# Small programmable humanoid robot for schools

**Who needs it, and why**
- Schools and clubs that teach programming and machine vision to pupils from 12 up.
- Pupils should see their code walk, balance and handle things on an ordinary desk.

**What it must do**
- Walk, turn, squat, and balance on one foot with both arms spread.
- Look 80° to each side, recognise objects, and notice an obstacle ahead.
- Pick up and hold, in either hand, the 50 mm foam balls of our teaching kit, and other items up to 100 g.

**Targets**
- Standing height: 380 mm at most, for school lockers.
- Mass: 2.0 kg at most, so that a pupil can carry it in one hand.
- Running time: 1.15 hours on a charge, at a mean draw of 14 W.
- Dry rooms, up to 35 °C.
- It falls over from standing, often, and must go on working.
- One press of a button stops all motion, whatever the pupil's program does.
- Battery to IEC 62133-2.

**What it must fit**
- Three of our clip-on modules at once: 48 x 18 mm, corner radius 2 mm, with a magnetic three-pole connector for a 24 x 4.6 mm slot. One is an output, two are 5 V inputs.
- Our 15 V adapter, with a 5.5 x 2.1 mm barrel plug.
- A USB micro-B cable.

**Volume and cost**
- 2,000 a year.
- Works cost of €350 or less, with tools spread over four years.

**How we make things**
- We assemble and test in house. Suppliers nearby offer machining, rubber and plastic moulding, printing, forging, sheet metal, casting, extrusion, gears, springs, wire forming, circuit boards and finishing.

**Design reasoning**

## What one foot asks of the joints

Balancing on one foot sets the drive. I budget 1.8 kg for the robot and 0.365 kg for a leg. The stance hip then carries 1.435 kg, whose centre lies about 31 mm to its side: the hip's 25 mm offset, and 6 mm because the free leg hangs further out. That is 1.435 x 9.81 x 0.031 = 0.44 N m, held for as long as the pose lasts.

A level arm asks less. The 100 g load, 126 mm from the shoulder, takes 0.12 N m, and the arm's own weight about as much again. I set 0.6 N m continuous and 1.27 N m for short peaks.

## Nineteen drives, and no hip twist

Each leg gets hip roll, hip pitch, knee, ankle pitch and ankle roll. Each arm gets shoulder pitch, shoulder roll, elbow and gripper. The head turns. That makes 19.

A twist joint at the hip would make turning cleaner. Stacked above the leg, its drive adds 42 mm, and the robot grows from 339 to 381 mm, over the limit. It also needs two more drives. So the robot turns by slipping its feet.

## One drive, eighteen times

A smaller drive would do for the arms, but it needs its own set of tools. The cost aim decides for one design in every joint but the neck: 36,000 a year, enough for hard tools. It also decides for a brushed motor and a potentiometer over a brushless motor and a magnetic encoder. The neck only turns a light head, so it gets a bought micro servo.

Unloaded, the motor runs at 27,200 rpm. Four spur stages give 6.3 x 3.75 x 3.75 x 4 = 354, so the joint turns at 461°/s. The motor gives 2.57 mN m per ampere. At 0.85 A, with about 0.78 left after four stages, that is 0.6 N m; the bridge's limit of 1.9 A gives about 1.3 N m.

The last mesh carries 1.27 / 0.008 = 159 N on teeth 3.9 mm wide of module 0.4. With a form factor of 0.3 that is 340 MPa, far beyond any plastic. The gears are therefore case-hardened steel, metal injection moulded, because milling and hobbing four small gears eighteen times over costs more.

Heat decides the case. The hot winding loses 0.85² x 3.1 = 2.2 W. Through an estimated 28 K/W it reaches about 100 °C in a 35 °C room even if nothing holds the current back; its class allows 155 °C. That figure needs the motor bonded to metal, so the middle case is die-cast aluminium, with only its seats and screw holes machined. Both lids are moulded in glass-filled nylon.

The case is 21 mm thick, 33 mm wide between the horns and 42 mm at the tail. A horn on one side and an idler on the other let a fork hold the joint from both ends. The shoulder's pitch joints have no idler; there the two bearings, 15.1 mm apart, take a sideways 1.27 N m with 84 N each.

## Thin sheet keeps the legs apart

The legs stand 50 mm apart. Wider hips would lengthen the lever that loads them.

Moulded forks would save parts. For the stiffness of 1.5 mm aluminium, though, PC-ABS needs about three times the thickness, 4.6 mm. A fork over the 42 mm drive is then 51 mm wide, and the legs collide. In aluminium it is 45 mm. The knee covers bring a thigh to 49.3 mm, which leaves 0.7 mm between them.

Hips and ankles each use two equal brackets, back to back and crossed. One joint's peak torque loads the other's fork with 1.27 / 0.0435 = 29 N at each cheek. At the base screws, 17 mm inward, the section is 11.6 x 1.5 mm and sees 113 MPa, without counting the bracket's lips. Yield is about 190 MPa.

Ten such brackets to a robot justify stamping and a multi-slide. The arm and shin plates come from progressive dies. Frames needed once or twice are laser cut, and bent where they aren't flat.

## Feet that pass each other

To stand on one foot, the leg must lean until the weight lies over it. The hip is 181 mm above the ankle's roll axis, so 25 mm of shift takes about 8°. The ankle allows 14° that way and the hip 12°.

A foot is 115 mm long and 68 mm wide, with 43.5 mm outside the ankle and 24.5 mm inside. Parallel feet pass 1 mm apart. A rubber pad, 56 mm wide, is bonded below.

## A hand for the 50 mm ball

Three outer fingers are fixed to the forearm, and three inner ones turn on the drive's horn. Moving both sides would need a linkage or a second drive.

The inner jaw opens 78°, which leaves 53 mm between its knuckle and the padded outer tips. At its own tip, 51 mm from the axis, the continuous torque gives 0.6 / 0.051 = 12 N. With friction of 0.3 on both sides that holds 7 N, and 100 g weighs 1 N. Soft TPU pads line the outer fingers.

## A head that lands on the desk

The neck servo's shaft shouldn't take a fall. A shelf in each head shell therefore runs in a groove of an acetal post, which stands on a 4 mm aluminium plate between the two torso frames. I estimate 200 N on the face before the chest lands. At the post's foot that is 200 x 32 = 6,400 N mm on 560 mm³, or 11 MPa in its tube; the flange at the screws sees more, and its stress has still to be worked out.

## Power and leads

Two lithium cells, 7.4 V and 2.2 Ah, hold 16.3 Wh. I buy the pack with its protection board, so that it comes with a certificate. It lies across the belly, between the frames.

One chain for a whole leg would carry 5 x 1.9 = 9.5 A through 6.5 A plugs. I use eight chains of at most three main drives: 5.7 A at the limit. Each has its own 3 A self-resetting fuse. The limbs' leads run behind the legs and along the arms, held on both sides of every joint they cross, with a bow between. The head's leads pass through the hollow post.

The stop button clears a latch that opens the drive switch, without asking the program. Two small transistors on each servo board, switched on from a capacitor, are then to short the motor and so brake it; the model lacks them so far. Jack and button sit on the main board, behind openings in the back; the USB socket is still to join them. The chest has three bays, 49.5 x 19.5 mm at the floor. A single-board computer serves the camera, and an infrared sensor looks out under the neck.

## Shells, assembly and service

The outer shells are moulded PC-ABS. They draw straight or with a few slides, so their walls are drafted.

The rear frame comes first, then shoulder and hip drives, neck, arms, battery, front frame and legs. Chest and head follow. The main board goes in from behind, and all its leads are plugged in before the back closes with four screws. The snap-on limb covers pry off to reach the bracket screws. Changing the battery means removing back, computer, main board, chest and front frame, so it is a workshop job.

## Check against the brief

Five changes due before release aren't in the model yet: it still has the 2.2 Ah pack, not the larger one that the running time needs; its servo boards don't short their motors; its drives hold back only from a case of 70 °C; hard moves aren't staggered; and the USB socket isn't placed.

- **Height:** met, 339 mm of the 380 allowed, or 347 mm with the larger pack that the running time needs.
- **Mass:** not shown yet. The budget is 1.8 kg, or 1.85 kg with that pack, close under the limit of 2.0 kg, so the parts' masses must be added up and the first robot weighed.
- **One foot, arms spread:** balance to be tested; the hip has torque enough when upright, 0.44 of 0.6 N m, or 0.45 with that pack. In a 35 °C room only 0.45 is left, so how long the hip lasts there must be timed. In a squat on one leg, 0.6 N m lasts only to a 37 mm lever at the knee, and 0.45 to 28 mm; beyond it the drive lives on its short peak.
- **Squat on both legs:** met in a 25 °C room, to be tested in a 35 °C one; with the thighs level and the weight over the hips, each knee holds 0.71 x 9.81 x 0.06 = 0.42 N m under the larger pack, of 0.55 in the cooler room and close to the 0.45 left in the heat.
- **Walking and turning:** to be tested; turning depends on how the soles slip.
- **Looking aside:** met, 90° each way where 80° is asked.
- **Recognising objects, noticing obstacles:** to be tested.
- **Holding a 50 mm ball, 100 g:** met, with a 53 mm opening and 7 N of hold, or 5 N in a 35 °C room. Picking it up from the desk is to be tested; the robot must bow deeply to reach it. With straight legs and a level torso the shoulder is still 162 mm up, so a grip 126 mm away ends 36 mm above the desk, while the ball's middle lies at 25 mm. A lower bow that keeps the weight over the feet has to be worked out first.
- **Running time:** missed once the pack ages, and to be tested with a new one. On paper it is 16.3 / 14 = 1.16 h, but only with a new pack run flat. An aged one will miss it. If ageing takes a fifth and a tenth stays in the pack, it needs 14 x 1.15 / (0.8 x 0.9) = 22.4 Wh, so before release it must grow to 3.2 Ah; that costs about 8 mm of height and 50 g, which both limits allow if the mass budget holds. The room for it has still to be worked out: the hips must move 8 mm down, with frames, main board, shells and leads to suit, and the chest's lower screws need a new place, because the larger pack blocks their way in.
- **35 °C:** to be tested. Left alone, the drive cases might reach 65 °C in a long hold, hot to touch, and enclosed drives hold about 0.55 N m. The limbs' drives must therefore hold back their current at a case of 55 °C, where metal starts to burn after ten seconds' touch, instead of the present 70 °C; that leaves 0.55 x √(20 / 30) = 0.45 N m, and the squat takes 0.42.
- **Falls:** to be tested.
- **Stop button:** missed, and to be tested. The joints have no brakes that hold, so a stopped robot sags. Once the servo boards have their two transistors, each main drive shorts its motor when the supply is cut, so that the limbs sink instead of dropping. Under 0.44 N m, of which about 0.72 gets back through the gears, the motor carries 0.44 x 0.72 / 354 / 0.00257 = 0.35 A; with its 2.5 ohm the joint then turns at 0.35 x 2.5 / 0.00257 / 354 = 0.96 rad/s, or 55°/s. The true speed has to be measured, and the buyer must say whether that counts as stopped.
- **Battery standard:** to be shown by the supplier's certificate.
- **Modules, adapter, USB:** met for the modules, with 0.75 mm around each module, and for the adapter, with a 5.5 x 2.1 mm jack. USB is open: the back has the opening, but the USB socket itself, like most of the main board's parts, isn't drawn and must be placed behind it.
- **Cost:** not costed. The shared drive, brushed motor, potentiometer and repeated bracket serve it. Parts, assembly and tools, spread over 8,000 robots, must be priced against the €350, and the gears' injection moulding needs a supplier, as it isn't among the trades nearby.

One more weak spot: all eighteen main drives at their limit could draw up to 34 A through a 20 A fuse, so the controller must be made to stagger hard moves.

design.py (build123d, millimetres) builds the pieces and their assembly, and ends with product, the parts list, where each made piece names the folder of its shop programs. Its other words: bodies: what moves as one, the first standing still; joins: how the copies of a body hold; joints: a tree, each at 0 in the pose drawn; couples: gears, screws, belts and cables; cables: drawn only; order: each copy with the way it comes from, and how far; show: about six seconds of the product at work; yearly: how many are made in a year; spec: the ratings, loads, sizes and flows of such a product; drives: what moves each axis; tools: tool points with their payload; balances: it walks, flies, swims or balances. Part 1 of 4:

FILE: design.py
import math
from functools import cache

from build123d import *

# ---- Skeleton (torso coordinates: origin between the shoulders, x to the robot's left, y backward)
HIP_X, HIP_Z = 25, -58
YOKE = 19                                   # joint axis to the back of a horn bracket
THIGH, SHIN, ANKLE_H = 60, 45, 19
SHOULDER_X, UPPER_ARM = 65.8, 40
NECK_Y = -8
POSE = {"head turn": -13,
        "left shoulder pitch": -59, "left shoulder roll": -2, "left elbow": 0,
        "right shoulder pitch": -60, "right shoulder roll": 6, "right elbow": 0,
        "left hip roll": -6, "left hip pitch": -15, "left knee": 56, "left ankle pitch": 18, "left ankle roll": 3,
        "right hip roll": -5, "right hip pitch": -54, "right knee": 12, "right ankle pitch": 0, "right ankle roll": 11}

# ---- Servo (output along z, tail toward +x, socket toward +y)
NEAR, TAIL, THICK = 10, 26.5, 10.5          # axis to the two ends and to the sides
NARROW, WIDE, STEP = 16.5, 21, 10.8         # half widths between the horns and at the tail; where it widens
CASE_WALL, CASE_DRAFT = 1.2, 0.7
DECK, DECK_T, REAR_SEAM = 2, 2, -12
MOUNT_X, MOUNT_Y = 18.5, 8                  # pilot holes in both faces of the tail
CASE_SCREWS = [(-7, 7.5), (-7, -7.5), (23.6, 7.6), (23.6, -7.6)]
HORN_D, HORN_T, HORN_WEB, HORN_PCD, HORN_FLUTES = 20, 2.5, 1.1, 14, 60
SPLINE_D, SPLINE_TEETH, HUB_D = 5.9, 25, 8.6  # the 25-tooth servo spline, with an M3 centre screw
PIVOT_D, PIVOT_END, IDLER_FLOAT = 6, 19.9, 0.35  # the idler gives way by its float while a fork slides on
LEAD_IN = 0.3
PIN_D, PIN_STOP_D, PIN_FEET = 2, 1.5, (0.6, 4.1)  # each gear pin is pressed down onto a step
PIN_BOSS_D, PIN_BOSS_TOP = 4, 4             # the long pin's seat rises into the first gear
STAGES = [(0.2, 10, 63), (0.3, 12, 45), (0.3, 12, 45), (0.4, 10, 40)]  # module, pinion, wheel: 354.4 to 1
SHIFT, BACKLASH = 0.4, 0.05                 # pinions shifted out, wheels in
CENTRES = [m * (pinion + wheel) / 2 for m, pinion, wheel in STAGES]
PIN_A = CENTRES[3]
PIN_B, MOTOR_X = PIN_A + CENTRES[2], PIN_A + CENTRES[0]
GEAR_LEVELS = [(2.2, 3.3, 7.0), (5.6, 6.8, 9.1), (7.1, 8.9, 13.4)]  # foot, top of wheel, top of pinion
OUTPUT_WHEEL = (9.2, 13.1)
LUG_HALF, STOP_ANGLE, END_PLAY = 0.9, 108, 0.15
SEAT_GRIP = 0.006                           # a bearing's seat on its shaft, k5, and a gear pin, m6
BEARING_W, UPPER_BEARING, LOWER_BEARING = 2.5, (6, 10, 14.6), (5, 9, -0.5)  # MR106 and MR95: bore, outside, level
MOTOR_D, MOTOR_FLATS, MOTOR_L = 15.5, 12, 17
MOTOR_PILOT, MOTOR_PILOT_L, PINION_ROOM = 4.5, 1.5, 4.1
POT_HALF, POT_TOP, POT_SHAFT_D = 5, -1.8, 2.5
POT_PLAY, POT_SLIT, BOARD_GRIP = 0.05, 0.5, 0.04  # its body in the pocket; the slit in its shaft; what the lid's posts squeeze the board by
GEAR_BORE, CORED_BORE = 2.03, 1.8           # reamed to run on its pin, and as moulded
SERVO_BOARD_Z, SERVO_BOARD_T = -5.2, 1.0
WINDOW_X, WINDOW_HALF, BOARD_POSTS = 2.1, 7.1, [(-6.8, -3.9), (7.4, -7.6)]
BOARD_LEDGES = [(x, x + 1.3, *sorted((s * 7, s * (THICK - 0.9)))) for s in (1, -1) for x in (-3.9, 6.6)]  # x from and to, y from and to
BOARD_LEDGES += [(0.9 - NEAR, -6.6, BOARD_POSTS[0][1] - 0.8, BOARD_POSTS[0][1] + 0.4)]  # so each post of the lid has a ledge opposite
SERVO_SOCKET, LEAD_PADS, MOTOR_PADS = (3.1, 4.4), (-7, 2), (7.5, -4)
POT_LEGS = [(x, -5.8) for x in (-1.9, 0, 1.9)]

# ---- Sheet metal and fasteners
T, BEND_R = 1.5, 1.5
CHEEK = WIDE + T                            # outer face of every bracket
CLEAR_M2, PILOT_2, PILOT_17, PEG_D = 2.2, 1.6, 1.35, 2
CLEAR_17, CLEAR_M3, SINK_D = 1.9, 3.4, 3.9
EYE_R, EYE_HOLE, LIP_H = 9.5, 8, 5.5
CRADLE = 14                                 # servo's middle to the inside of a tail bracket
HOOK_X, HOOK_Y, BARB = 12, 6, 0.35          # the covers' hooks
CLINCH_HOLE, CLINCH_H = 4.2, 1.5            # self-clinching nut S-M2-1

# ---- Leads
CORE_D, LEAD_GRIP = 1.3, 0.2                # three cores, AWG 20 thin wall, side by side; what a soft slot squeezes them by
SLEEVE_X, SLEEVE_Z, SLEEVE_ENDS = -3.05, -9, (6.3, 11.4)  # where a lead leaves its servo
GUIDE_SLOTS, GUIDE_HALF, GUIDE_T = (12.8, 15), 4, 0.9  # the two slots behind a bracket's lip, half their length, the wall
CHANNEL, CHANNEL_ARC, CHANNEL_EXIT = (10.4, 12.7), 48, 105  # the shoulder collar's channel: radii, half its arc, its exit forward of the yoke's top
CLIP_HALF, CLIP_BASE = 3, 0.8

# ---- Covers and shells
WALL, COVER_WALL, DRAFT = 1.6, 1.2, 1
SHUT_OFF = 3.5                              # lean of an edge at which the halves of a mould meet
COVER_RIM, COVER_TOP, COVER_R = 21.3, 27, 11

# ---- Gripper (forearm coordinates: x along it from the elbow, y toward the back of the hand)
GRIP_AXIS, GRIP_SLANT = (45, -3), 40
JAW_OPENS = 78                              # 53 mm between knuckle and outer tips, so that the hand closes round a 50 mm object
JAW_TILT, JAW_FLOOR = 8, -9.1               # the root plate leans about the gripper's axis; its inner face, from that axis
JAW_BASE, JAW_TAB = (10.1, 20.5), (23, 8.5)  # its two edges, the rear one just clear of the servo's nose; end and half width of its tab
THUMB_SCREWS, JAW_SCREWS = [(67, -3.5), (63, -5.3)], [(69.4, 14.4), (74, 9)]
ROOF_Y, PALM_Y, PALM_T = 15, 12, 3.5        # under the frame's base; top of the palm
FINGER_W, FINGER_PITCH = 7.5, 14
ROOF_SCREWS, PALM_SCREWS = ([(x, s * z) for s in (-1, 1)] for x, z in ((29.1, 14), (74.5, FINGER_PITCH / 2)))  # hold the shell, from the palm's side
GRIP_PAD_W, GRIP_PAD_T, GRIP_PAD_X = 5.5, 1, 84.5
GRASP = (86, -3)                            # the middle of a 20 mm object that lies in the bend of the outer fingers

# ---- Foot (origin on the ankle roll axis, x outward)
FOOT_IN, FOOT_OUT, TOE, HEEL = -24.5, 43.5, -60, 55  # with parallel legs the feet pass 1 apart
PAD_T = 0.8
SOLE_Z, FOOT_SEAM, FOOT_TOP = PAD_T - ANKLE_H, -5, 16.5
FOOT_MID = (FOOT_IN + FOOT_OUT) / 2
# Height; how far the inner side, outer side, toe and heel have come in from the seam; radii of the inner and the outer corners
FOOT_ROWS = [(FOOT_SEAM, 0, 0, 0, 0, 14, 15), (1, 2.2, 1.1, 5, 2.5, 14, 19.5), (7, 5, 3.8, 11, 6, 14, 22), (13, 8.5, 9.5, 18, 10.5, 13.5, 20), (19, 12.8, 19, 26, 16, 12, 14)]
SOLE_ROWS = [(FOOT_SEAM, 0, 0, 0, 0, 14, 15), (-12, 0.4, 1.3, 0.9, 0.9, 13.6, 14), (-19, 0.9, 5, 2.8, 2.8, 12.5, 12)]
TOE_DOME, HEEL_DOME = (-39.5, 70), (37, 60)  # where the top turns down, and its radius
FOOT_SCREWS = [(x, y) for x in (-6.5, 17.5) for y in (-43, 41)]
SOLE_SCREWS = [(MOUNT_X + dx, s * y) for dx, y in ((-2.5, 13), (2.5, 5)) for s in (1, -1)]

# ---- Torso
TORSO_HALF, TORSO_TOP, TORSO_BOTTOM = 46.4, 23.5, -72
CHEST_D, BACK_D = 39, 42
COLLAR_Z, COLLAR_Y, COLLAR_END = 20, -27, 10.5
SEAM_SLOT = (19, 3)                         # half width and depth, in the collar's floor
BAY_W, BAY_H, BAY_PITCH, BAY_TOP, BAY_FLOOR = 50, 20, 23, 2, -29.5
BAYS = [BAY_TOP - BAY_H / 2 - k * BAY_PITCH for k in range(3)]
PORT_W, PORT_H = 24, 4.6
SENSOR_Z, SENSOR_FACE, SENSOR_PITCH = 9.6, -34.5, 19
SHOULDER_SERVO_X = 21.3
SHOULDER_OPENING = 14.4                     # radius
DECK_Z, DECK_THICK, DECK_REAR = 10.8, 4, 27.6  # the neck plate, over the shoulder servos
DECK_MID, DECK_TOP = DECK_Z + DECK_THICK / 2, DECK_Z + DECK_THICK
DECK_FRONT_SCREWS, DECK_SIDE_SCREW = [(-18, DECK_MID), (18, DECK_MID)], (24, DECK_MID)  # x, z through the front frame; y, z through each cheek
CHEST_SCREWS = [(s * x, z) for s in (1, -1) for x, z in ((36, 17.3), (39, -35))]
BACK_SCREWS = [(s * x, z) for s in (1, -1) for x, z in ((36.5, -17.3), (36.5, -48))]
PORT_SCREWS = [(s * 10, BAYS[k] - BAY_PITCH / 2) for k, s in enumerate((1, -1))]
NECK_SCREWS = [(s * x, y) for s in (1, -1) for x, y in ((10.8, -9), (5.3, 13.3))]  # about the neck's axis
BRACE_T, BRACE_SCREWS = 6, [(0, -6), (0, 6)]
BOARD_T, COMPUTER_T, STANDOFF_L, BOARD_GAP = 1.6, 1.4, 8, 3
MAIN_BOARD_Y = WIDE + STANDOFF_L            # it stands on the rear frame, with its sockets toward the back
MAIN_BOARD_BACK = MAIN_BOARD_Y + BOARD_T
COMPUTER_Y, COMPUTER_Z = MAIN_BOARD_BACK + BOARD_GAP, DECK_MID - 11.5  # a step further back, so that its USB plug passes behind the main board
MAIN_SCREWS = [(s * x, z) for s in (1, -1) for x, z in ((26, -17), (9.5, -61))]
COMPUTER_SCREWS, COMPUTER_PEGS = ([(s * 29, COMPUTER_Z + dz) for s in (1, -1)] for dz in (11.5, -11.5))  # Raspberry Pi Zero, 58 x 23
COMPUTER_HOLE, DATA_USB_X = 2.7, -9
BUS_ROWS = {"arm": (6.3, -24.6, 90), "shoulder": (18.9, -24.6, 90), "hip": (11.5, -42.4, -90), "leg": (24, -42.4, -90)}  # x, z, way of the mouth
BUS_SOCKETS = {f"{side} {chain}": (s * x, z, mouth) for side, s in (("right", -1), ("left", 1)) for chain, (x, z, mouth) in BUS_ROWS.items()}
SOCKETS = {"thermistor": (-34.5, -39.5, 180), "computer": (34, -27.5, 0), "light": (34, -36.5, 0), "ports": (0, -38, -90)}  # on the board's back
INNER_SOCKETS = {"display": (34.5, -27.5, 0), "speaker": (34.5, -37.5, 0), "jack": (-16.3, -54.6, 0)}  # toward the frame; the first two open at the board's edge
BATTERY_PADS, BATTERY_PITCH = (-37, -30.5), 5
PORT_SOCKETS = {"main": (0, -24.5, -90), "sensor": (0, -15, 90)}
PANEL_Z, PANEL_Y, PANEL_HALF = -58, 36.5, 25
BUTTON_X, USB_X = -17.8, 17.8               # the charging jack lies between them
DISPLAY_Z, SPEAKER_Z = 2, -36.5

# ---- Head (on the neck axis, heights as the torso's)
HEAD_SEAM, FACE_D, SKULL_D = 6, 32, 20
HEAD_OUTLINE = [(0, 26.5), (8, 26.8), (14.5, 28.5), (19.8, 34), (23.2, 43), (24.5, 53), (23.4, 63), (20.2, 72), (16.4, 78), (12.5, 80.3), (6.5, 80.9), (0, 81)]
MOUTH_Z, VISOR_Z, LENS_Z = 44.5, 51, 62
NECK_D, NECK_TOP, NECK_BRIDGE, NECK_FOOT = 22, 41.5, 4, 2.8
GROOVE_D, GROOVE_Z, GROOVE_W, NECK_THROAT = 17.4, 37, 2.3, 14.4  # the neck's bearing: a shelf of each head shell runs in the post's groove
SHELF_T, SHELF_PLAY, SHELF_GAP = 1.9, 0.2, 0.15  # at the shelves' edges; on the diameter; from each edge to the neck's axis
SHELF_Z, SKULL_GATE_X = GROOVE_Z + GROOVE_W / 2, 12
HEAD_SERVO_Z = NECK_TOP + 3.5
HEAD_SCREWS = [(s * x, z) for s in (1, -1) for x, z in ((15.5, 65.5), (17, 44.5))]
MICRO_HALF, MICRO_TAIL, MICRO_H = 6, 17.3, 22  # the head servo hangs shaft down, its tail to the back
LUG_Z, LUG_T, LUG_REACH = HEAD_SERVO_Z + 8, 1.5, 4.4  # its two lugs lie on a mount
LUG_SCREWS = [(0, -MICRO_HALF - 2.3), (0, MICRO_TAIL + 2.3)]
MOUNT_H, MOUNT_RAIL, MOUNT_PLAY = 4, 2.2, 0.15
EAR_Y, EAR_HALF, EAR_H = (14, 16), 14, 5.5  # the mount's ears are screwed to the skull
EAR_SCREWS = [(s * 11.5, LUG_Z - EAR_H / 2) for s in (1, -1)]
CAMERA_Y, LIGHT_Y = -12, -16.5
CAMERA_SCREWS = [(-10.5, LENS_Z), (10.5, LENS_Z)]
LIGHT_SCREWS = [(-11.6, MOUTH_Z), (11.6, MOUTH_Z)]

ADD, CUT, KEEP = Mode.ADD, Mode.SUBTRACT, Mode.INTERSECT
FRONT = Plane.XZ                            # sketch in x, z; heights run forward
SIDE = Plane.YZ                             # sketch in y, z; heights run along x
ALONG_Y = Plane((0, 0, 0), (1, 0, 0), (0, 1, 0))  # sketch in x, -z; heights run along y


# ================================================================ Sketches and features
def polar(r, degrees, about=(0, 0)):
    return about[0] + r * math.cos(math.radians(degrees)), about[1] + r * math.sin(math.radians(degrees))


def turned(point, degrees, about=(0, 0)):
    return polar(point[1], degrees + 90, polar(point[0], degrees, about))


def tan(degrees):
    return math.tan(math.radians(degrees))


def rect(x0, x1, y0, y1, r=0):
    return [(x0, y0, r), (x1, y0, r), (x1, y1, r), (x0, y1, r)]


def mirror_x(half):
    return [*half, *((-x, *rest) for x, *rest in reversed(half) if x)]


def mirror_y(half):
    return [*half, *((x, -y, *rest) for x, y, *rest in reversed(half) if y)]


def corners(points, inset=0):
    """Each corner (x, y, radius) of an outline moved in by inset, as the start, middle and end of its arc."""
    spots = [Vector(*p[:2]) for p in points]
    hand = math.copysign(1, sum(a.cross(b).Z for a, b in zip(spots, spots[1:] + spots[:1])))
    arcs = []
    for k, spot in enumerate(spots):
        a, b = (spot - spots[k - 1]).normalized(), (spots[(k + 1) % len(spots)] - spot).normalized()
        turn = math.atan2(a.cross(b).Z, a.dot(b))
        inward = Vector(-a.Y - b.Y, a.X + b.X).normalized() * hand
        spot += inward * (inset / math.cos(turn / 2))
        convex = math.copysign(1, turn * hand)
        r = max(points[k][2] - convex * inset, 0.2) if points[k][2:] and points[k][2] else 0
        reach = r * abs(math.tan(turn / 2))
        arcs.append((spot - a * reach, spot + inward * (convex * r * (1 / math.cos(turn / 2) - 1)), spot + b * reach))
    return arcs


def outline(points, z=0, inset=0, plane=Plane.XY):
    """A sketch of straight lines with rounded corners, at height z over the plane."""
    arcs, edges = corners(points, inset), []
    for (start, middle, end), following in zip(arcs, arcs[1:] + arcs[:1]):
        if (end - start).length > 1e-6:
            edges.append(Edge.make_three_point_arc(start, middle, end))
        if (following[0] - end).length > 1e-4:
            edges.append(Edge.make_line(end, following[0]))
    return Face(Wire(edges)).moved(plane.offset(z).location)


def pad(points, z0, z1, draft=0, inset=0, plane=Plane.XY, mode=ADD):
    """Extrudes an outline from z0 to z1; with draft it narrows on the way."""
    foot = outline(points, z0, inset, plane)
    if not draft:
        return extrude(foot, abs(z1 - z0), dir=plane.z_dir * math.copysign(1, z1 - z0), mode=mode)
    return loft([foot, outline(points, z1, inset + abs(z1 - z0) * tan(draft), plane)], ruled=True, mode=mode)


def rounds(spots, d, z0, z1, draft=0, plane=Plane.XY, mode=ADD):
    """Bosses or holes of diameter d at z0, narrowing by draft toward z1."""
    height, way = abs(z1 - z0), plane.z_dir * math.copysign(1, z1 - z0)
    seats = [Plane(plane.from_local_coords((x, y, z0)), plane.x_dir, way) for x, y in spots]
    add([Solid.make_cone(d / 2, d / 2 - height * tan(draft), height, s) if draft else Solid.make_cylinder(d / 2, height, s) for s in seats], mode=mode)


def holes(spots, d, z0, z1, draft=0, plane=Plane.XY):
    rounds(spots, d, z0, z1, draft, plane, CUT)


def pilots(spots, d, z0, z1, plane=Plane.XY):
    """Cored holes for tapping screws, with draft."""
    holes(spots, d + 0.08, z0, z1, 0.55, plane)


def mouths(spots, d, z, into, size=LEAD_IN):
    """Lead-in chamfers on holes of diameter d that start at z and run up (into 1) or down (-1)."""
    holes(spots, d + 2 * size, z, z + into * (size + 0.05), 45)


def lathe(profile, at=(0, 0), mode=ADD):
    """Revolves (radius, z) points about an upright axis."""
    return revolve(outline(profile, plane=Plane((*at, 0), (1, 0, 0), (0, -1, 0))), Axis((*at, 0), (0, 0, 1)), mode=mode)


def involute(module, teeth, shift):
    """Spur gear sketch, 20 degrees, with a tooth on +x."""
    pitch = module * teeth / 2
    base, tip, root = pitch * math.cos(math.radians(20)), pitch + module * (0.9 + shift), pitch - module * (1.25 - shift)
    roll = lambda r: math.tan(math.acos(base / r)) - math.acos(base / r)
    half = lambda r: math.degrees((module * (math.pi / 2 + 2 * shift * tan(20)) - BACKLASH / 2) / (2 * pitch) + roll(pitch) - roll(max(r, base)))
    radii, edges = (root, (root + 2 * tip) / 3, tip), []
    for k in range(teeth):
        at = 360 * k / teeth
        rise, fall = ([polar(r, at + s * half(r)) for r in radii] for s in (-1, 1))
        edges += [Edge.make_three_point_arc(*rise), Edge.make_line(rise[2], fall[2]), Edge.make_three_point_arc(*fall[::-1]), Edge.make_line(fall[0], polar(root, at + 360 / teeth - half(root)))]
    return Face(Wire(edges))


def teeth(stage, which, z0, z1):
    module, pinion, wheel = STAGES[stage]
    sketch = involute(module, pinion, SHIFT) if which == "pinion" else involute(module, wheel, -SHIFT)
    extrude(sketch.moved(Pos(0, 0, z0)), z1 - z0, dir=(0, 0, 1))


def serration(d, count=SPLINE_TEETH):
    return [polar(d / 2 - 0.25 * (k % 2), 180 * k / count) for k in range(2 * count)]


ORIGIN = [(0, 0)]
MOUNTS = [(MOUNT_X, MOUNT_Y), (MOUNT_X, -MOUNT_Y)]
HORN_HOLES = [polar(HORN_PCD / 2, 45 + 90 * k) for k in range(4)]


# ================================================================ Servo
CASE = [(-NEAR, -THICK, 3), (TAIL, -THICK, 1.5), (TAIL, THICK, 1.5), (-NEAR, THICK, 3)]


def lid_body(seam, side, inset=0):
    """The stepped outside of the gear lid (side 1) or the rear lid (side -1)."""
    with BuildPart() as body:
        pad(CASE, seam, side * (WIDE - inset), CASE_DRAFT, inset)
        pad(rect(-NEAR - 3, STEP + inset, -THICK - 3, THICK + 3), side * (NARROW - inset), side * (WIDE + 1), -1.5, mode=CUT)
        if not inset:                       # room for a link that swings over the step
            pad(rect(0, MOUNT_X - 3.2, -THICK - 3, THICK + 3), side * (WIDE - 0.3), side * (WIDE + 1), mode=CUT)
    return body.part


def corner_posts(z0, z1, spots=CASE_SCREWS):
    """Posts for the case screws, joined fully to the corners."""
    for x, y in spots:
        x_wall, y_wall = (TAIL - 0.9 if x > 0 else 1.1 - NEAR), math.copysign(THICK - 0.9, y)
        x_in, y_in = x - math.copysign(1.6, x), y - math.copysign(1.6, y)
        pad([(x_in, y_in, 1.6), (x_wall, y_in), (x_wall, y_wall, 1.5), (x_in, y_wall)], z0, z1, -0.55)


def mount_bosses(side):
    for x, y in MOUNTS:
        pad(rect(x - 2, x + 2, *sorted((y * 0.79, y * 1.2)), 0.6), side * 13, side * (WIDE - 0.6), -0.55)
    holes(MOUNTS, PILOT_2, side * WIDE, side * 13.8)


def make_gear_lid():
    bore, outside, level = UPPER_BEARING
    with BuildPart() as lid:
        add(lid_body(DECK, 1))
        add(lid_body(DECK, 1, CASE_WALL), mode=CUT)
        holes([(PIN_B, 0)], 14.3, DECK, GEAR_LEVELS[1][1] + 0.4, 0.8)  # room for the second gear
        rounds(ORIGIN, outside + 2.6, NARROW - 0.5, WIDE - HORN_T - 0.4, 3)
        rounds(ORIGIN, outside + 2.6, NARROW - 0.5, level + END_PLAY, 3)
        holes(ORIGIN, outside - 0.04, level, level + BEARING_W + END_PLAY)
        holes(ORIGIN, outside + 0.55, level + END_PLAY, level + END_PLAY + 0.3, 45)
        holes(ORIGIN, outside - 0.8, level, WIDE)
        for s in (1, -1):                   # stops that the output gear's lug meets flat
            pad([turned(p, s * STOP_ANGLE) for p in rect(outside / 2 + 0.35, 9.3, s * LUG_HALF, s * (LUG_HALF + 3))], OUTPUT_WHEEL[1] + 0.3, NARROW - 0.6)
        over_third, over_second, r = GEAR_LEVELS[2][2] + 0.15, GEAR_LEVELS[1][2] + 0.15, PIN_D / 2 + 0.01
        pad(rect(PIN_A - 2.2, PIN_A + 1.9, -2.4, 2.4, 1.8), NARROW - 0.3, over_third, 1)
        rounds([(PIN_B, 0)], 4.8, WIDE - 0.6, over_second, 1)
        holes([(PIN_A, 0)], 2 * r, DECK, NARROW - 0.8)
        mouths([(PIN_A, 0)], 2 * r, over_third, 1)
        slot = rect(PIN_B - r - 0.3, PIN_B + r + 0.04, -r, r, r)  # the teeth push the pin to its far end
        pad(slot, DECK, 14.3, mode=CUT)
        holes([(PIN_B, 0)], PIN_STOP_D, 14.3, WIDE - CASE_WALL, 0.55)  # cored beyond the pin
        pad(slot, over_second, over_second + LEAD_IN + 0.05, 45, -LEAD_IN, mode=CUT)
        corner_posts(DECK, NARROW - 0.6, CASE_SCREWS[:2])
        corner_posts(DECK, WIDE - 0.6, CASE_SCREWS[2:])
        pilots(CASE_SCREWS, PILOT_17, DECK, 10.8)
        mount_bosses(1)
    return lid.part


WINDOW_TOP, WINDOW_DRAFT = SERVO_BOARD_Z - SERVO_BOARD_T, 3


def window(foot):
    """The opening in the middle case for the lead and the plug, from foot up."""
    low, high = (WINDOW_HALF - (z - REAR_SEAM + 1) * tan(WINDOW_DRAFT) for z in (foot, WINDOW_TOP))
    return [(WINDOW_X - low, foot), (WINDOW_X + low, foot), (WINDOW_X + high, WINDOW_TOP, 0.5), (WINDOW_X - high, WINDOW_TOP, 0.5)]


def socket_window():
    return pad(window(REAR_SEAM - 1), -THICK - 20, 2 - THICK, plane=FRONT, mode=Mode.PRIVATE)


HOOD_TOP = GEAR_LEVELS[1][0] - 0.15
PIN_SEATS = list(zip((PIN_A, PIN_B), (PIN_BOSS_TOP, HOOD_TOP), PIN_FEET))  # x, mouth, step
SEAT_D, SEAT_STOCK = LOWER_BEARING[1] - 0.01, 0.6


def make_middle_case(machined=True):
    bore, outside, level = LOWER_BEARING
    under, pocket = DECK - DECK_T, HOOD_TOP - 1.65
    with BuildPart() as hood:               # bridges the motor's pinion and carries the second pin
        rounds([(MOTOR_X + 0.4, 0)], 7.6, DECK - 0.5, HOOD_TOP, 3)
        holes([(PIN_A, 0)], 13.2, DECK - 1, HOOD_TOP + 1, -3)
    with BuildPart() as case:
        pad(CASE, REAR_SEAM, DECK, CASE_DRAFT)
        pad(CASE, REAR_SEAM, under, CASE_DRAFT, CASE_WALL, mode=CUT)
        holes([(MOTOR_X, 0)], MOTOR_D + 0.65, REAR_SEAM, under, CASE_DRAFT)  # the tail wall stands clear of the can
        corner_posts(REAR_SEAM, under + 0.5)
        rounds(ORIGIN, outside + 2.6, under + 0.5, POT_TOP + POT_PLAY, 3)
        for s in (1, -1):                   # the potentiometer's pocket
            pad(rect(*sorted((s * (POT_HALF + POT_PLAY), s * (POT_HALF + 1.3))), -3.2, 3.2), SERVO_BOARD_Z + 1.4, under + 0.5, -0.55)
        holes(ORIGIN, outside - SEAT_STOCK, DECK, level + 0.3, 2)
        holes(ORIGIN, outside - 1.4, DECK, level - 2, 1)
        add(hood.part)
        rounds([(PIN_A, 0)], PIN_BOSS_D + 0.1, DECK - 0.5, PIN_BOSS_TOP, 2)
        holes([(MOTOR_X, 0)], PINION_ROOM, under, pocket)
        for s in (1, -1):                   # ribs that take the motor's heat from its flats
            for x in (MOTOR_X - 4.2, MOTOR_X - 0.9):
                pad(rect(x, x + 1.3, *sorted((s * (MOTOR_FLATS / 2 + 0.15), s * (THICK - 0.9)))), -8, under + 0.5, -0.55)
        for ledge in BOARD_LEDGES:
            pad(rect(*ledge), SERVO_BOARD_Z, under + 0.5, -0.55)
        add(socket_window(), mode=CUT)
        if machined:
            holes(CASE_SCREWS, CLEAR_17, REAR_SEAM, DECK)
            holes(ORIGIN, SEAT_D, DECK, level)
            mouths(ORIGIN, SEAT_D, DECK, -1)
            holes([(MOTOR_X, 0)], MOTOR_PILOT, under, under + MOTOR_PILOT_L)
            mouths([(MOTOR_X, 0)], MOTOR_PILOT, under, 1)
            for (x, top, step), out in zip(PIN_SEATS, (under, pocket)):
                holes([(x, 0)], PIN_STOP_D, top, out)
                holes([(x, 0)], PIN_D, top, step)
                mouths([(x, 0)], PIN_D, top, -1, 0.2)
    return case.part


def screw_seat(x):
    return 2.8 - WIDE if x > STEP else 1.4 - NARROW


MOTOR_END = DECK - DECK_T - MOTOR_L
MOTOR_FOOT = MOTOR_END - 0.25               # the lid stays clear of a long can


def motor_seat(grow=0):
    return Solid.make_cone(MOTOR_D / 2 + 0.15 + grow, MOTOR_D / 2 + 0.25 + grow, 4 + grow, Plane((MOTOR_X, 0, MOTOR_FOOT - grow)))


def make_rear_lid():
    with BuildPart() as lid:
        add(lid_body(REAR_SEAM, -1))
        rounds([(MOTOR_X, 0)], MOTOR_D + 2.3, 0.5 - NARROW, MOTOR_FOOT - 0.85, 3)
        add(lid_body(REAR_SEAM, -1, CASE_WALL), mode=CUT)
        add(motor_seat(), mode=CUT)
        corner_posts(REAR_SEAM, 0.6 - NARROW, CASE_SCREWS[:2])
        corner_posts(REAR_SEAM, 0.6 - WIDE, CASE_SCREWS[2:])
        rounds(CASE_SCREWS[:2], 4.8, 0.6 - NARROW, screw_seat(0) + 0.9)
        rounds(CASE_SCREWS[2:], 4.8, 0.6 - WIDE, screw_seat(TAIL) + 1)
        pad(rect(MOTOR_X + 3.5, TAIL - 0.9, -0.45, 0.45), 0.6 - WIDE, MOTOR_FOOT)
        for x, y in CASE_SCREWS:
            holes([(x, y)], CLEAR_17, REAR_SEAM, -WIDE)
            holes([(x, y)], 3.4, screw_seat(x), -WIDE)
        mount_bosses(-1)
        rounds(ORIGIN, PIVOT_D, 0.5 - NARROW, LEAD_IN - PIVOT_END)
        rounds(ORIGIN, PIVOT_D, LEAD_IN - PIVOT_END, -PIVOT_END, 45)
        holes(ORIGIN, PILOT_2, -WIDE, 2 - NARROW)
        rounds(BOARD_POSTS, 2, 0.6 - NARROW, SERVO_BOARD_Z - SERVO_BOARD_T + BOARD_GRIP, 1)  # the case screws press the board onto its ledges with these
    return lid.part


def make_compound_gear(stage, reamed=True):
    foot, top, end = GEAR_LEVELS[stage]
    thrust = foot
    with BuildPart() as gear:
        teeth(stage, "wheel", foot, top)
        teeth(stage + 1, "pinion", top, end)
        if stage == 0:                      # a cup over the pin's boss
            thrust = PIN_BOSS_TOP + 0.1
            rounds(ORIGIN, PIN_BOSS_D + 2.4, top, GEAR_LEVELS[1][0] - 0.4, 2)
            holes(ORIGIN, PIN_BOSS_D + 0.5, foot, thrust, 2)
        holes(ORIGIN, GEAR_BORE if reamed else CORED_BORE, foot, end)
        mouths(ORIGIN, CORED_BORE, thrust, 1, 0.4)
    return gear.part


def make_first_gear():
    return make_compound_gear(0)


def make_second_gear():
    return make_compound_gear(1)


def make_third_gear():
    return make_compound_gear(2)


def pot_shaft(d):
    """D section of the potentiometer's shaft."""
    return Face(Wire([Edge.make_three_point_arc(polar(d / 2, 50), (-d / 2, 0), polar(d / 2, -50)), Edge.make_line(polar(d / 2, -50), polar(d / 2, 50))]))


def make_output_gear(finished=True):
    stock = SEAT_GRIP if finished else 0.25  # the bearing seats are ground
    (upper, _, upper_z), (lower, _, lower_z) = UPPER_BEARING, LOWER_BEARING
    foot, top = OUTPUT_WHEEL
    with BuildPart() as gear:
        teeth(3, "wheel", foot, top)
        rounds(ORIGIN, lower + 0.8, foot, lower_z + BEARING_W, 0.55)
        lathe([(0, lower_z), (lower / 2 - LEAD_IN, lower_z), ((lower + stock) / 2, lower_z + LEAD_IN + stock / 2), ((lower + stock) / 2, lower_z + BEARING_W), (0, lower_z + BEARING_W)])
        rounds(ORIGIN, upper + 0.8, top, upper_z)
        seat_end, root = upper_z + BEARING_W, SPLINE_D / 2 - 0.2
        lathe([(0, top), ((upper + stock) / 2, top), ((upper + stock) / 2, seat_end - 0.25 - stock / 2), (root, seat_end), (0, seat_end)])
        pad(serration(SPLINE_D + 0.02), seat_end - 0.3, WIDE - HORN_WEB)
        pad(rect(3, 7.2, -LUG_HALF, LUG_HALF, 0.2), top, upper_z - 0.2)  # stop lug
        extrude(pot_shaft(POT_SHAFT_D).moved(Pos(0, 0, lower_z)), 3, dir=(0, 0, 1), mode=CUT)  # keys the potentiometer's shaft
        mouths(ORIGIN, POT_SHAFT_D, lower_z, 1)
        holes(ORIGIN, 2.2, WIDE, OUTPUT_WHEEL[0], 0.55)  # cored, for an even wall
        if finished:
            holes(ORIGIN, 3, WIDE, WIDE - 6.8)  # M3
    return gear.part


HORN_HUB, SPLINE_BORE = UPPER_BEARING[2] + BEARING_W + 0.2, SPLINE_D - 0.55


def horn_disc(side):
    """A fluted rim, and a chamfer that leads a fork on."""
    root = HORN_D / 2 - 0.3
    pad(serration(HORN_D, HORN_FLUTES), side * (WIDE - HORN_T), side * (WIDE - 0.5))
    lathe([(r, side * z) for r, z in ((0, WIDE - 0.5), (root, WIDE - 0.5), (root - 0.6, WIDE), (0, WIDE))])


def make_horn(machined=True):
    with BuildPart() as horn:
        horn_disc(1)
        rounds(ORIGIN, HUB_D, WIDE - HORN_T, HORN_HUB, 1.5)
        holes(ORIGIN, SPLINE_BORE, HORN_HUB, WIDE - HORN_WEB)
        mouths(ORIGIN, SPLINE_D - 0.1, HORN_HUB, 1)
        holes(ORIGIN, CLEAR_M3, HORN_HUB, WIDE)
        if machined:
            pad(serration(SPLINE_D), HORN_HUB, WIDE - HORN_WEB, mode=CUT)
            holes(HORN_HOLES, 2, HORN_HUB, WIDE)  # M2
    return horn.part


def make_idler(drilled=True):
    hub = -NARROW - IDLER_FLOAT
    with BuildPart() as idler:
        horn_disc(-1)
        rounds(ORIGIN, PIVOT_D + 3.4, HORN_T - WIDE, hub, 2)
        holes(ORIGIN, PIVOT_D + 0.2, 0, -WIDE)
        mouths(ORIGIN, PIVOT_D + 0.2, hub, -1)
        holes(ORIGIN, 7.6, 0.15 - PIVOT_END, -WIDE, -2)  # its screw lies sunk, and goes in before the fork
        if drilled:
            holes(HORN_HOLES, 2, 0, -WIDE)  # M2
    return idler.part


SERVO_BOARD = mirror_y([(9, 9, 0.5), (-5, 9, 0.5), (-5, 5.5, 1), (-8.5, 5.5, 0.5)])


def make_servo_board():
    with BuildPart() as board:
        pad(SERVO_BOARD, 0, SERVO_BOARD_T)
    return board.part


SLEEVE_BACK = THICK - 1.85                  # against the socket's face


def make_lead_sleeve():
    inner, outer = SLEEVE_ENDS
    thick, wide = (CORE_D - LEAD_GRIP) / 2, (3 * CORE_D - LEAD_GRIP) / 2
    slot, plug = rect(SLEEVE_X - thick, SLEEVE_X + thick, SLEEVE_Z - wide, SLEEVE_Z + wide, 0.5), SERVO_SOCKET[0]
    with BuildPart() as sleeve:             # fills the window, squeezes the lead, and cradles the plug beside it
        pad(window(REAR_SEAM), -SLEEVE_BACK, -THICK - 0.2, plane=FRONT)
        pad(rect(SLEEVE_X - 1.6, SLEEVE_X + 1.6, REAR_SEAM, WINDOW_TOP - 0.1, 0.6), -SLEEVE_BACK, -outer, plane=FRONT)
        pad(rect(SLEEVE_X - 2, SLEEVE_X + 1.1, REAR_SEAM - 1.2, WINDOW_TOP - 0.1, 0.4), -inner, -SLEEVE_BACK, plane=FRONT)
        pad(rect(SLEEVE_X - 2, SLEEVE_X + 1.1, REAR_SEAM - 1.2, REAR_SEAM, 0.4), -SLEEVE_BACK, CASE_WALL + 0.05 - THICK, plane=FRONT)  # a shoulder behind the lid's wall takes the pull
        pad(slot, 0, -20, plane=FRONT, mode=CUT)
        pad(slot, 0.8 - outer, -outer, -25, plane=FRONT, mode=CUT)  # bell mouth
        pad(rect(plug - 4.28, plug + 4.28, SERVO_BOARD_Z - SERVO_BOARD_T - 1.98, 0), -SLEEVE_BACK, -20, plane=FRONT, mode=CUT)
    return sleeve.part


def make_motor():
    top = DECK - DECK_T
    with BuildPart() as motor:
        rounds(ORIGIN, MOTOR_D, top, top - MOTOR_L)
        pad(rect(-10, 10, -MOTOR_FLATS / 2, MOTOR_FLATS / 2), top, top - MOTOR_L, mode=KEEP)
        rounds(ORIGIN, MOTOR_PILOT - 0.02, top + 1.2, top - MOTOR_L - 0.9)
        holes(ORIGIN, 1.04, top + 1.2, top - MOTOR_L)
    return motor.part


def make_motor_shaft():
    with BuildPart() as shaft:
        rounds(ORIGIN, 1, DECK, DECK - DECK_T - MOTOR_L + 0.05)
        teeth(0, "pinion", DECK - 0.7, GEAR_LEVELS[0][1] + 0.2)
    return shaft.part


def make_potentiometer():
    with BuildPart() as pot:
        pad(rect(-POT_HALF, POT_HALF, -POT_HALF, POT_HALF, 1), SERVO_BOARD_Z, POT_TOP)
        holes(ORIGIN, POT_SHAFT_D + 0.06, SERVO_BOARD_Z + 1, 0)
        for x, y in POT_LEGS:
            pad(rect(x - 0.3, x + 0.3, y - 0.4, -POT_HALF), SERVO_BOARD_Z, SERVO_BOARD_Z + 0.4)
    return pot.part


def make_potentiometer_shaft():
    with BuildPart() as shaft:
        rounds(ORIGIN, POT_SHAFT_D, SERVO_BOARD_Z + 1.05, LOWER_BEARING[2] - 0.1)
        extrude(pot_shaft(POT_SHAFT_D).moved(Pos(0, 0, LOWER_BEARING[2] - 0.1)), 2.8, dir=(0, 0, 1))
        pad(rect(-POT_SLIT, 0, -2, 2), LOWER_BEARING[2] - 1, LOWER_BEARING[2] + 3, mode=CUT)  # the two prongs spring against the gear's D hole and take up its play; drawn as fitted
    return shaft.part


def make_bearing_ring(bearing, inner):
    bore, outside, level = bearing
    split = bore + 0.3 * (outside - bore)
    with BuildPart() as ring:
        rounds(ORIGIN, split if inner else outside, level, level + BEARING_W)
        holes(ORIGIN, bore if inner else split + 0.06, level, level + BEARING_W)
    return ring.part


def make_gear_pin(length):
    with BuildPart() as pin:
        rounds(ORIGIN, PIN_D + SEAT_GRIP, 0, length)
        chamfer(pin.edges().filter_by(GeomType.CIRCLE), 0.15)
    return pin.part


# ================================================================ Screws (origin under a pan head, on top of a countersunk one, shank toward -z)
def make_pan_screw(d, length, tapping=False, head=None, high=None):
    r, rim, high = d / 2, (head or d * (1.9 if tapping else 2)) / 2, high or 0.8 * d
    tip = [(0.2 * r, -length), (r, 0.8 * d - length)] if tapping else [(0.75 * r, -length), (r, 0.25 * r - length)]
    with BuildPart() as screw:
        lathe([(0, -length), *tip, (r, 0), (rim, 0), (rim, 0.5 * high), (0.65 * rim, high), (0, high)])
        for w, h in ((0.55 * d, 0.11 * d), (0.11 * d, 0.55 * d)):
            pad(rect(-w, w, -h, h), 0.4 * high, high, mode=CUT)
    return screw.part


def make_countersunk_screw(length, head):
    with BuildPart() as screw:
        lathe([(0, -length), (0.8, -length), (1, 0.2 - length), (1, 1 - head / 2), (head / 2, 0), (0, 0)])
        pad([polar(0.75, 60 * k) for k in range(6)], -0.8, 0, mode=CUT)
    return screw.part


def make_clinch_nut():
    with BuildPart() as nut:                # origin on the sheet's face
        rounds(ORIGIN, 6.35, 0, CLINCH_H)
        rounds(ORIGIN, CLINCH_HOLE + 0.02, 0, -0.97)
        holes(ORIGIN, 2, -0.97, CLINCH_H)
    return nut.part


def make_standoff():
    with BuildPart() as standoff:           # origin on the sheet's far face, in which its head lies flush
        rounds(ORIGIN, CLINCH_HOLE + 0.02, 0, T)
        rounds(ORIGIN, CLINCH_HOLE - 0.02, T, STANDOFF_L)
        holes(ORIGIN, 2, 0, STANDOFF_L)
    return standoff.part


def make_computer_spacer():
    with BuildPart() as spacer:
        rounds(ORIGIN, 4, 0, COMPUTER_Y - DECK_REAR)
        holes(ORIGIN, CLEAR_M2, 0, COMPUTER_Y - DECK_REAR)
    return spacer.part


def make_board_support():
    peg, barb = COMPUTER_HOLE / 2 - 0.05, COMPUTER_HOLE / 2 + 0.35
    end = lambda z, s: [(peg, z), (barb, z), (barb, z + s * 0.2), (peg - 0.3, z + s * 1.5), (0, z + s * 1.5)]
    with BuildPart() as support:            # a split, barbed peg at each end
        lathe([*end(-BOARD_T - 0.05, -1)[::-1], (peg, 0), (2.2, 0), (2.2, BOARD_GAP), (peg, BOARD_GAP), *end(BOARD_GAP + COMPUTER_T + 0.05, 1)])
        pad(rect(-0.45, 0.45, -3, 3), -5, BOARD_GAP - 1, mode=CUT)
        pad(rect(-3, 3, -0.45, 0.45), 1, BOARD_GAP + 5, mode=CUT)
    return support.part


def make_nut():
    with BuildPart() as nut:
        pad([polar(2.31, 60 * k) for k in range(6)], 0, 1.6)
        holes(ORIGIN, 2, 0, 1.6)
    return nut.part


# ================================================================ Brackets (z along the joint's axis)
BEND = T + BEND_R                           # outside radius
TANGENT = WIDE - BEND_R                     # where the base of a bracket starts to bend


def bend(start, end, inward, onward):
    """A right-angle bend that begins on the inner face between start and end; the sheet runs onward and turns inward."""
    start, end, inward, onward = Vector(start), Vector(end), Vector(inward), Vector(onward)
    section = Face(Wire.make_polygon([start, end, end - inward * T, start - inward * T]))
    revolve(section, Axis(start + inward * BEND_R, onward.cross(inward)), 90)


def channel(cheek, y0, y1, inner, plane=Plane.XY, half=WIDE):
    """A U: two cheeks of that outline, and a base from y0 to y1 whose inner face lies at x = inner (below zero), all in the plane's coordinates."""
    at = plane.from_local_coords
    pad(rect(inner - T, inner, y0, y1), BEND_R - half, half - BEND_R, plane=plane)
    for s in (1, -1):
        bend(at((inner, y0, s * (half - BEND_R))), at((inner, y1, s * (half - BEND_R))), plane.x_dir, plane.z_dir * s)
        pad(cheek, s * half, s * (half + T), plane=plane)


def eye(root_x, root_y):
    """Corners of a round end about the origin that runs out to +-root_y at root_x."""
    lean = math.atan2(root_y, abs(root_x)) - math.asin(EYE_R / math.hypot(root_x, root_y))
    y = EYE_R * (1 / math.cos(lean) - math.tan(lean))
    return [(-math.copysign(EYE_R, root_x), s * y, EYE_R) for s in (-1, 1)]


def horn_pattern(at, z0, z1):
    holes([at], EYE_HOLE, z0, z1)
    holes([(at[0] + x, at[1] + y) for x, y in HORN_HOLES], CLEAR_M2, z0, z1)


def cover_peg(way):
    return [(-way * HORN_PCD / 2, 0)]


def hook_slots(way):
    return [rect(way * HOOK_X - 1.2, way * HOOK_X + 1.2, *sorted((s * (HOOK_Y - 2.6), s * HOOK_Y)), 0.2) for s in (1, -1)]


def cover_holes(way, z0, z1):
    """For a cover whose hooks lie toward +x (way 1) or -x of the joint's axis."""
    holes(cover_peg(way), PEG_D, z0, z1)
    for slot in hook_slots(way):
        pad(slot, z0, z1, mode=CUT)


BASE_HALF, BASE_HOLE, LIP_HALF = 8, 6, 18.5
YOKE_CHEEK = [(BEND - YOKE, -BASE_HALF), *eye(BEND - YOKE, BASE_HALF), (BEND - YOKE, BASE_HALF)]
LIP = mirror_y([(BEND - YOKE, -LIP_HALF), (LIP_H - YOKE, -LIP_HALF, 1), (LIP_H - YOKE, -3, 0.8), (LIP_H - YOKE - 1.5, -1.2, 1.2)])


def make_horn_bracket():
    with BuildPart() as bracket:
        channel(YOKE_CHEEK, -BASE_HALF, BASE_HALF, T - YOKE)
        for s in (1, -1):                   # lips, notched for the lead
            bend((T - YOKE, s * BASE_HALF, -LIP_HALF), (T - YOKE, s * BASE_HALF, LIP_HALF), (1, 0, 0), (0, s, 0))
            pad(LIP, s * (BASE_HALF + BEND_R), s * (BASE_HALF + BEND), plane=FRONT)
        horn_pattern((0, 0), -CHEEK, CHEEK)
        cover_holes(-1, -CHEEK, CHEEK)
        holes(HORN_HOLES, CLEAR_M2, -YOKE, T - YOKE, plane=SIDE)
        holes(ORIGIN, BASE_HOLE, -YOKE, T - YOKE, plane=SIDE)
    return bracket.part


LIP_EDGE, LIP_OUT = LIP_H - YOKE, BASE_HALF + BEND
GUIDE_FOOT, GUIDE_TOP = LIP_EDGE + GUIDE_T, LIP_EDGE - 3 * CORE_D + 0.1


def make_lead_guide():
    grip = (CORE_D - LEAD_GRIP) / 2
    with BuildPart() as guide:              # a soft shoe over the sheared edge of a lip, with two slots that hold leads along it
        pad([(GUIDE_FOOT, LIP_OUT - T - GUIDE_T, GUIDE_T), (GUIDE_FOOT, GUIDE_SLOTS[0] - grip, GUIDE_T), (BEND - YOKE, GUIDE_SLOTS[0] - grip), (BEND - YOKE, LIP_OUT - T - GUIDE_T)], 0.3 - LIP_HALF, LIP_HALF - 0.3)
        pad([(GUIDE_FOOT, LIP_OUT), (GUIDE_FOOT, GUIDE_SLOTS[1] + grip + 1.1, GUIDE_T), (GUIDE_TOP, GUIDE_SLOTS[1] + grip + 1.1), (GUIDE_TOP, LIP_OUT)], -GUIDE_HALF, GUIDE_HALF)
        pad(rect(-YOKE, LIP_EDGE, LIP_OUT - T, LIP_OUT), -WIDE, WIDE, mode=CUT)
        for y in GUIDE_SLOTS:
            pad(rect(-YOKE, LIP_EDGE, y - grip, y + grip, 0.5), -WIDE, WIDE, mode=CUT)
    return guide.part


def make_lead_clip():
    roof = CLIP_BASE + CORE_D - 0.1
    with BuildPart() as clip:               # stands on z = 0; the lead runs along x
        pad([(3.6, 0), (-3.6, 0), (-3.6, CLIP_BASE), (2.1, CLIP_BASE), (2.1, roof), (-2.1, roof), (-2.5, roof - 0.5), (-3.1, roof + 0.2), (-2.6, roof + 0.8, 0.5), (3, roof + 0.8, 0.8), (3, CLIP_BASE), (3.6, CLIP_BASE)], -CLIP_HALF, CLIP_HALF, plane=SIDE)
    return clip.part


def side_plate_outline(length):
    """From a horn at the origin to the tail of the servo whose axis lies at length."""
    wide, end = length - MOUNT_X - 4, length - MOUNT_X + 3.2
    return [*eye(wide, THICK), (wide, THICK), (end, THICK, 2.5), (end, -THICK, 2.5), (wide, -THICK)]


def tail_holes(length):
    return [(length - x, y) for x, y in MOUNTS]


def make_side_plate(length):
    with BuildPart() as plate:
        pad(side_plate_outline(length), 0, T)
        horn_pattern((0, 0), 0, T)
        holes(tail_holes(length), CLEAR_M2, 0, T)
        cover_holes(1, 0, T)
    return plate.part


def make_shin_plate():
    return make_side_plate(SHIN)


def make_arm_plate():
    return make_side_plate(UPPER_ARM)


# Thigh coordinates: x forward is negative, y runs down from the hip, z across.
THIGH_BASE = (24, THIGH - MOUNT_X + 3)
THIGH_CHEEK = [(BEND_R - CRADLE, THIGH_BASE[0]), (-THICK - 0.5, THIGH_BASE[0]), (-THICK - 0.5, MOUNT_X - 3, 2.5), (THICK, MOUNT_X - 3, 2.5), (THICK, THIGH_BASE[1], 2.5), (BEND_R - CRADLE, THIGH_BASE[1])]
THIGH_HOLES = [(y, x) for x, y in MOUNTS + tail_holes(THIGH)]
KNEE_SCREWS = [(39.5, -11), (39.5, 11)]


def make_thigh_bracket():
    with BuildPart() as bracket:
        channel(THIGH_CHEEK, *THIGH_BASE, -CRADLE)
        holes(THIGH_HOLES, CLEAR_M2, -CHEEK, CHEEK)
        holes(KNEE_SCREWS, CLEAR_M2, -CRADLE - T, -CRADLE, plane=SIDE)
    return bracket.part


FOOT_BASE = (MOUNT_X - 7.3, MOUNT_X + 7.3)
FOOT_CHEEK = [(BEND_R - CRADLE, FOOT_BASE[0]), (0, FOOT_BASE[0]), (THICK, MOUNT_X - 3, 2), (THICK, FOOT_BASE[1], 2.5), (BEND_R - CRADLE, FOOT_BASE[1])]


def make_foot_bracket():
    with BuildPart() as bracket:
        channel(FOOT_CHEEK, *FOOT_BASE, -CRADLE)
        holes([(y, x) for x, y in MOUNTS], CLEAR_M2, -CHEEK, CHEEK)
        holes(SOLE_SCREWS, CLINCH_HOLE, -CRADLE - T, -CRADLE, plane=SIDE)
    return bracket.part

# The forearm frame's base lies over the two servos, the jaw bracket's under the moving fingers.
OVER, UNDER = Plane((0, 0, 0), (0, -1, 0), (0, 0, 1)), Plane(GRIP_AXIS, polar(1, 90 + JAW_TILT), (0, 0, 1))
ROOF_BASE = (25.5, 44)


def seen_in(plane, points):
    return [(*tuple(plane.to_local_coords((x, y, 0)))[:2], *rest) for x, y, *rest in points]


def about_gripper(*points):
    return [(GRIP_AXIS[0] + x, GRIP_AXIS[1] + y, *rest) for x, y, *rest in points]


GRIP_MOUNTS, GRIP_GAP = [turned(p, GRIP_SLANT, GRIP_AXIS) for p in MOUNTS], EYE_R + 0.8
FOREARM_CHEEK = [(ROOF_BASE[0], ROOF_Y - BEND_R), (22.5, THICK, 2), (MOUNT_X - 3, THICK, 2), (MOUNT_X - 3, -THICK - 0.3, 2),
                 (37.6, -15, 2),            # the tip stays short of the opening jaw
                 *about_gripper((-GRIP_GAP, -3, 10), (-GRIP_GAP, GRIP_GAP, GRIP_GAP), (4.3, GRIP_GAP, 10), (11.4, 3.2, 3)),
                 (66.5, 0.2, 2.5), (78.5, 7.6, 2.5), (70.5, 18.2, 3), (51, 18.2, 3), (46, ROOF_Y - BEND_R), (ROOF_BASE[1], ROOF_Y - BEND_R)]
FOREARM_HOLES = [*MOUNTS, *GRIP_MOUNTS, *JAW_SCREWS, (33.6, -11.7)]  # the last stays empty
ROOT_TAB = mirror_y([(-JAW_BASE[1], -JAW_TAB[1] - 1), (-JAW_TAB[0], -JAW_TAB[1], 1)])
JAW_HEEL, JAW_TOE = (turned((x, JAW_FLOOR + BEND_R), JAW_TILT, GRIP_AXIS) for x in JAW_BASE)  # ends of the bend
JAW_CHEEK = [JAW_TOE, (70.3, -5.4, 3), (70.3, -0.5, 2.9),
             *about_gripper((9.7, 2.3, 2), (5.6, EYE_R, EYE_R), (-EYE_R, EYE_R, EYE_R), (-EYE_R, -EYE_R, EYE_R), (1, -EYE_R, 9), (9.1, -8, 0.8)), JAW_HEEL]


def make_forearm_frame():
    with BuildPart() as frame:
        channel(seen_in(OVER, FOREARM_CHEEK), *ROOF_BASE, -ROOF_Y, OVER)
        holes(FOREARM_HOLES, CLEAR_M2, -CHEEK, CHEEK)
        holes(ROOF_SCREWS, CLEAR_M2, ROOF_Y, ROOF_Y + T, plane=ALONG_Y)
    return frame.part


def make_jaw_bracket():
    with BuildPart() as bracket:
        channel(seen_in(UNDER, JAW_CHEEK), -JAW_BASE[1], -JAW_BASE[0], JAW_FLOOR, UNDER)
        pad(ROOT_TAB, JAW_FLOOR - T, JAW_FLOOR, plane=Plane(UNDER.origin, UNDER.y_dir, UNDER.x_dir))
        horn_pattern(GRIP_AXIS, -CHEEK, CHEEK)
        holes(THUMB_SCREWS, CLEAR_M2, -CHEEK, CHEEK)
    return bracket.part


HIP_MOUNTS = [(s * HIP_X + y, HIP_Z + x) for s in (1, -1) for x, y in MOUNTS]
FRAME_HALF = SHOULDER_SERVO_X + WIDE        # inside of the rear frame's cheeks
FRAME_FOOT, FRAME_BEND = HIP_Z + MOUNT_X - 4, (-31, -12.5)
PRONG = [(5, FRAME_FOOT - 1, 2), (5, -65.2, 3), (14, -65.2, 3), (14, FRAME_FOOT, 2)]  # carries a lower standoff of the main board
REAR_PLATE = mirror_x([*PRONG, (31.5, FRAME_FOOT, 1.5), (34.3, -52.8, 3), (41.3, -52.8, 4), (41.3, -43, 1), (36.3, -39, 1.5), (36.3, FRAME_BEND[0], 1), (FRAME_HALF - BEND_R, FRAME_BEND[0]), (FRAME_HALF - BEND_R, FRAME_BEND[1]), (20.5, FRAME_BEND[1], 1), (18.5, -16.5, 2)])  # notched for the leads
REAR_CHEEK = [(TANGENT, FRAME_BEND[0]), (TANGENT, FRAME_BEND[1]), (TANGENT - 2, FRAME_BEND[1]), (TANGENT - 2, FRAME_BEND[1] + 1.5), (MOUNT_X + 4, FRAME_BEND[1] + 1.5, 1),
              (MOUNT_X + 4, 4, 2), (DECK_REAR, 9, 2), (DECK_REAR, DECK_MID + 3.7, 2), (14.5, DECK_MID + 3.7, 2), (14.5, -4.5, 4), (8, -14), (8, FRAME_BEND[0], 2)]  # clear of the shoulder's collar
CHEEK_SCREWS = [*MOUNTS, DECK_SIDE_SCREW]


def make_rear_frame():
    with BuildPart() as frame:
        pad(REAR_PLATE, -WIDE, -CHEEK, plane=FRONT)
        for s in (1, -1):
            x = s * (FRAME_HALF - BEND_R)
            bend((x, WIDE, FRAME_BEND[0]), (x, WIDE, FRAME_BEND[1]), (0, -1, 0), (s, 0, 0))
            pad(REAR_CHEEK, s * FRAME_HALF, s * (FRAME_HALF + T), plane=SIDE)
            holes(CHEEK_SCREWS, CLEAR_M2, s * FRAME_HALF, s * (FRAME_HALF + T), plane=SIDE)
            holes(CHEEK_SCREWS, SINK_D, s * (FRAME_HALF + T), s * (FRAME_HALF + T - 0.85), 45, plane=SIDE)
        holes(HIP_MOUNTS, CLEAR_M2, -WIDE, -CHEEK, plane=FRONT)
        holes(BACK_SCREWS + MAIN_SCREWS, CLINCH_HOLE, -WIDE, -CHEEK, plane=FRONT)
    return frame.part


FRONT_PLATE = mirror_x([(42, FRAME_FOOT, 6), (42, -30, 3), (39.5, -24, 3), (39.5, 20.5, 3), (29, 20.5, 3), (25, DECK_MID + 3.7, 3)])
FRONT_HOLES = HIP_MOUNTS + CHEST_SCREWS + BRACE_SCREWS + DECK_FRONT_SCREWS
FRONT_WINDOW = rect(-13, 13, -35, -12, 4)


def make_front_frame():
    with BuildPart() as frame:
        pad(FRONT_PLATE, WIDE, CHEEK, plane=FRONT)
        pad(FRONT_WINDOW, WIDE, CHEEK, plane=FRONT, mode=CUT)
        holes(FRONT_HOLES, CLEAR_M2, WIDE, CHEEK, plane=FRONT)
    return frame.part


# The neck plate spans from the front frame to both cheeks of the rear frame, and the neck post stands on it
NECK_PLATE = mirror_x([(24, -WIDE, 1), (24, 13, 4), (FRAME_HALF, 13, 1), (FRAME_HALF, DECK_REAR, 1)])
DECK_WINDOW = mirror_x([(16.2, -13.5, 2), (16.2, 11, 2), (8.6, 11, 2), (8.6, -2, 2)])  # for the head's leads, and the left shoulder's lead and plug
POST_SCREWS, EDGE_THREAD = [(x, y + NECK_Y) for x, y in NECK_SCREWS], 7


def make_neck_plate():
    with BuildPart() as plate:
        pad(NECK_PLATE, DECK_Z, DECK_TOP)
        pad(DECK_WINDOW, DECK_Z, DECK_TOP, mode=CUT)
        holes(POST_SCREWS, 2, DECK_Z, DECK_TOP)  # M2, as all of its holes
        holes(DECK_FRONT_SCREWS, 2, WIDE, WIDE - EDGE_THREAD, plane=FRONT)
        holes(COMPUTER_SCREWS, 2, -DECK_REAR, EDGE_THREAD - DECK_REAR, plane=FRONT)
        for s in (1, -1):
            holes([DECK_SIDE_SCREW], 2, s * FRAME_HALF, s * (FRAME_HALF - EDGE_THREAD), plane=SIDE)
    return plate.part


BRACE = mirror_y([(-WIDE, 9, 0.5), (6.5, 6.5, 5.5)])


def make_shoulder_brace():
    with BuildPart() as brace:              # takes the rear pivots of both shoulder servos, so that the arms' moment doesn't bend the rear frame
        pad(BRACE, -BRACE_T / 2, BRACE_T / 2, plane=SIDE)
        holes(ORIGIN, PIVOT_D + 0.2, -BRACE_T / 2, BRACE_T / 2, plane=SIDE)
        holes(BRACE_SCREWS, 2, WIDE, WIDE - 6.5, plane=FRONT)  # M2
    return brace.part


# ================================================================ Limb covers (z along the joint's axis)
def soften(builder, r, where):
    """Rounds the edges whose middles the test picks."""
    fillet([e for e in builder.edges() if where(e.position_at(0.5))], r)


def creases(builder, where):
    """The sharp edges whose middles the test picks."""
    def sharp(edge):
        a, b = (f.normal_at(edge.position_at(0.5)) for f in builder.faces() if edge in f.edges())
        return a.get_angle(b) > 8
    return [e for e in builder.edges() if where(e.position_at(0.5)) and sharp(e)]
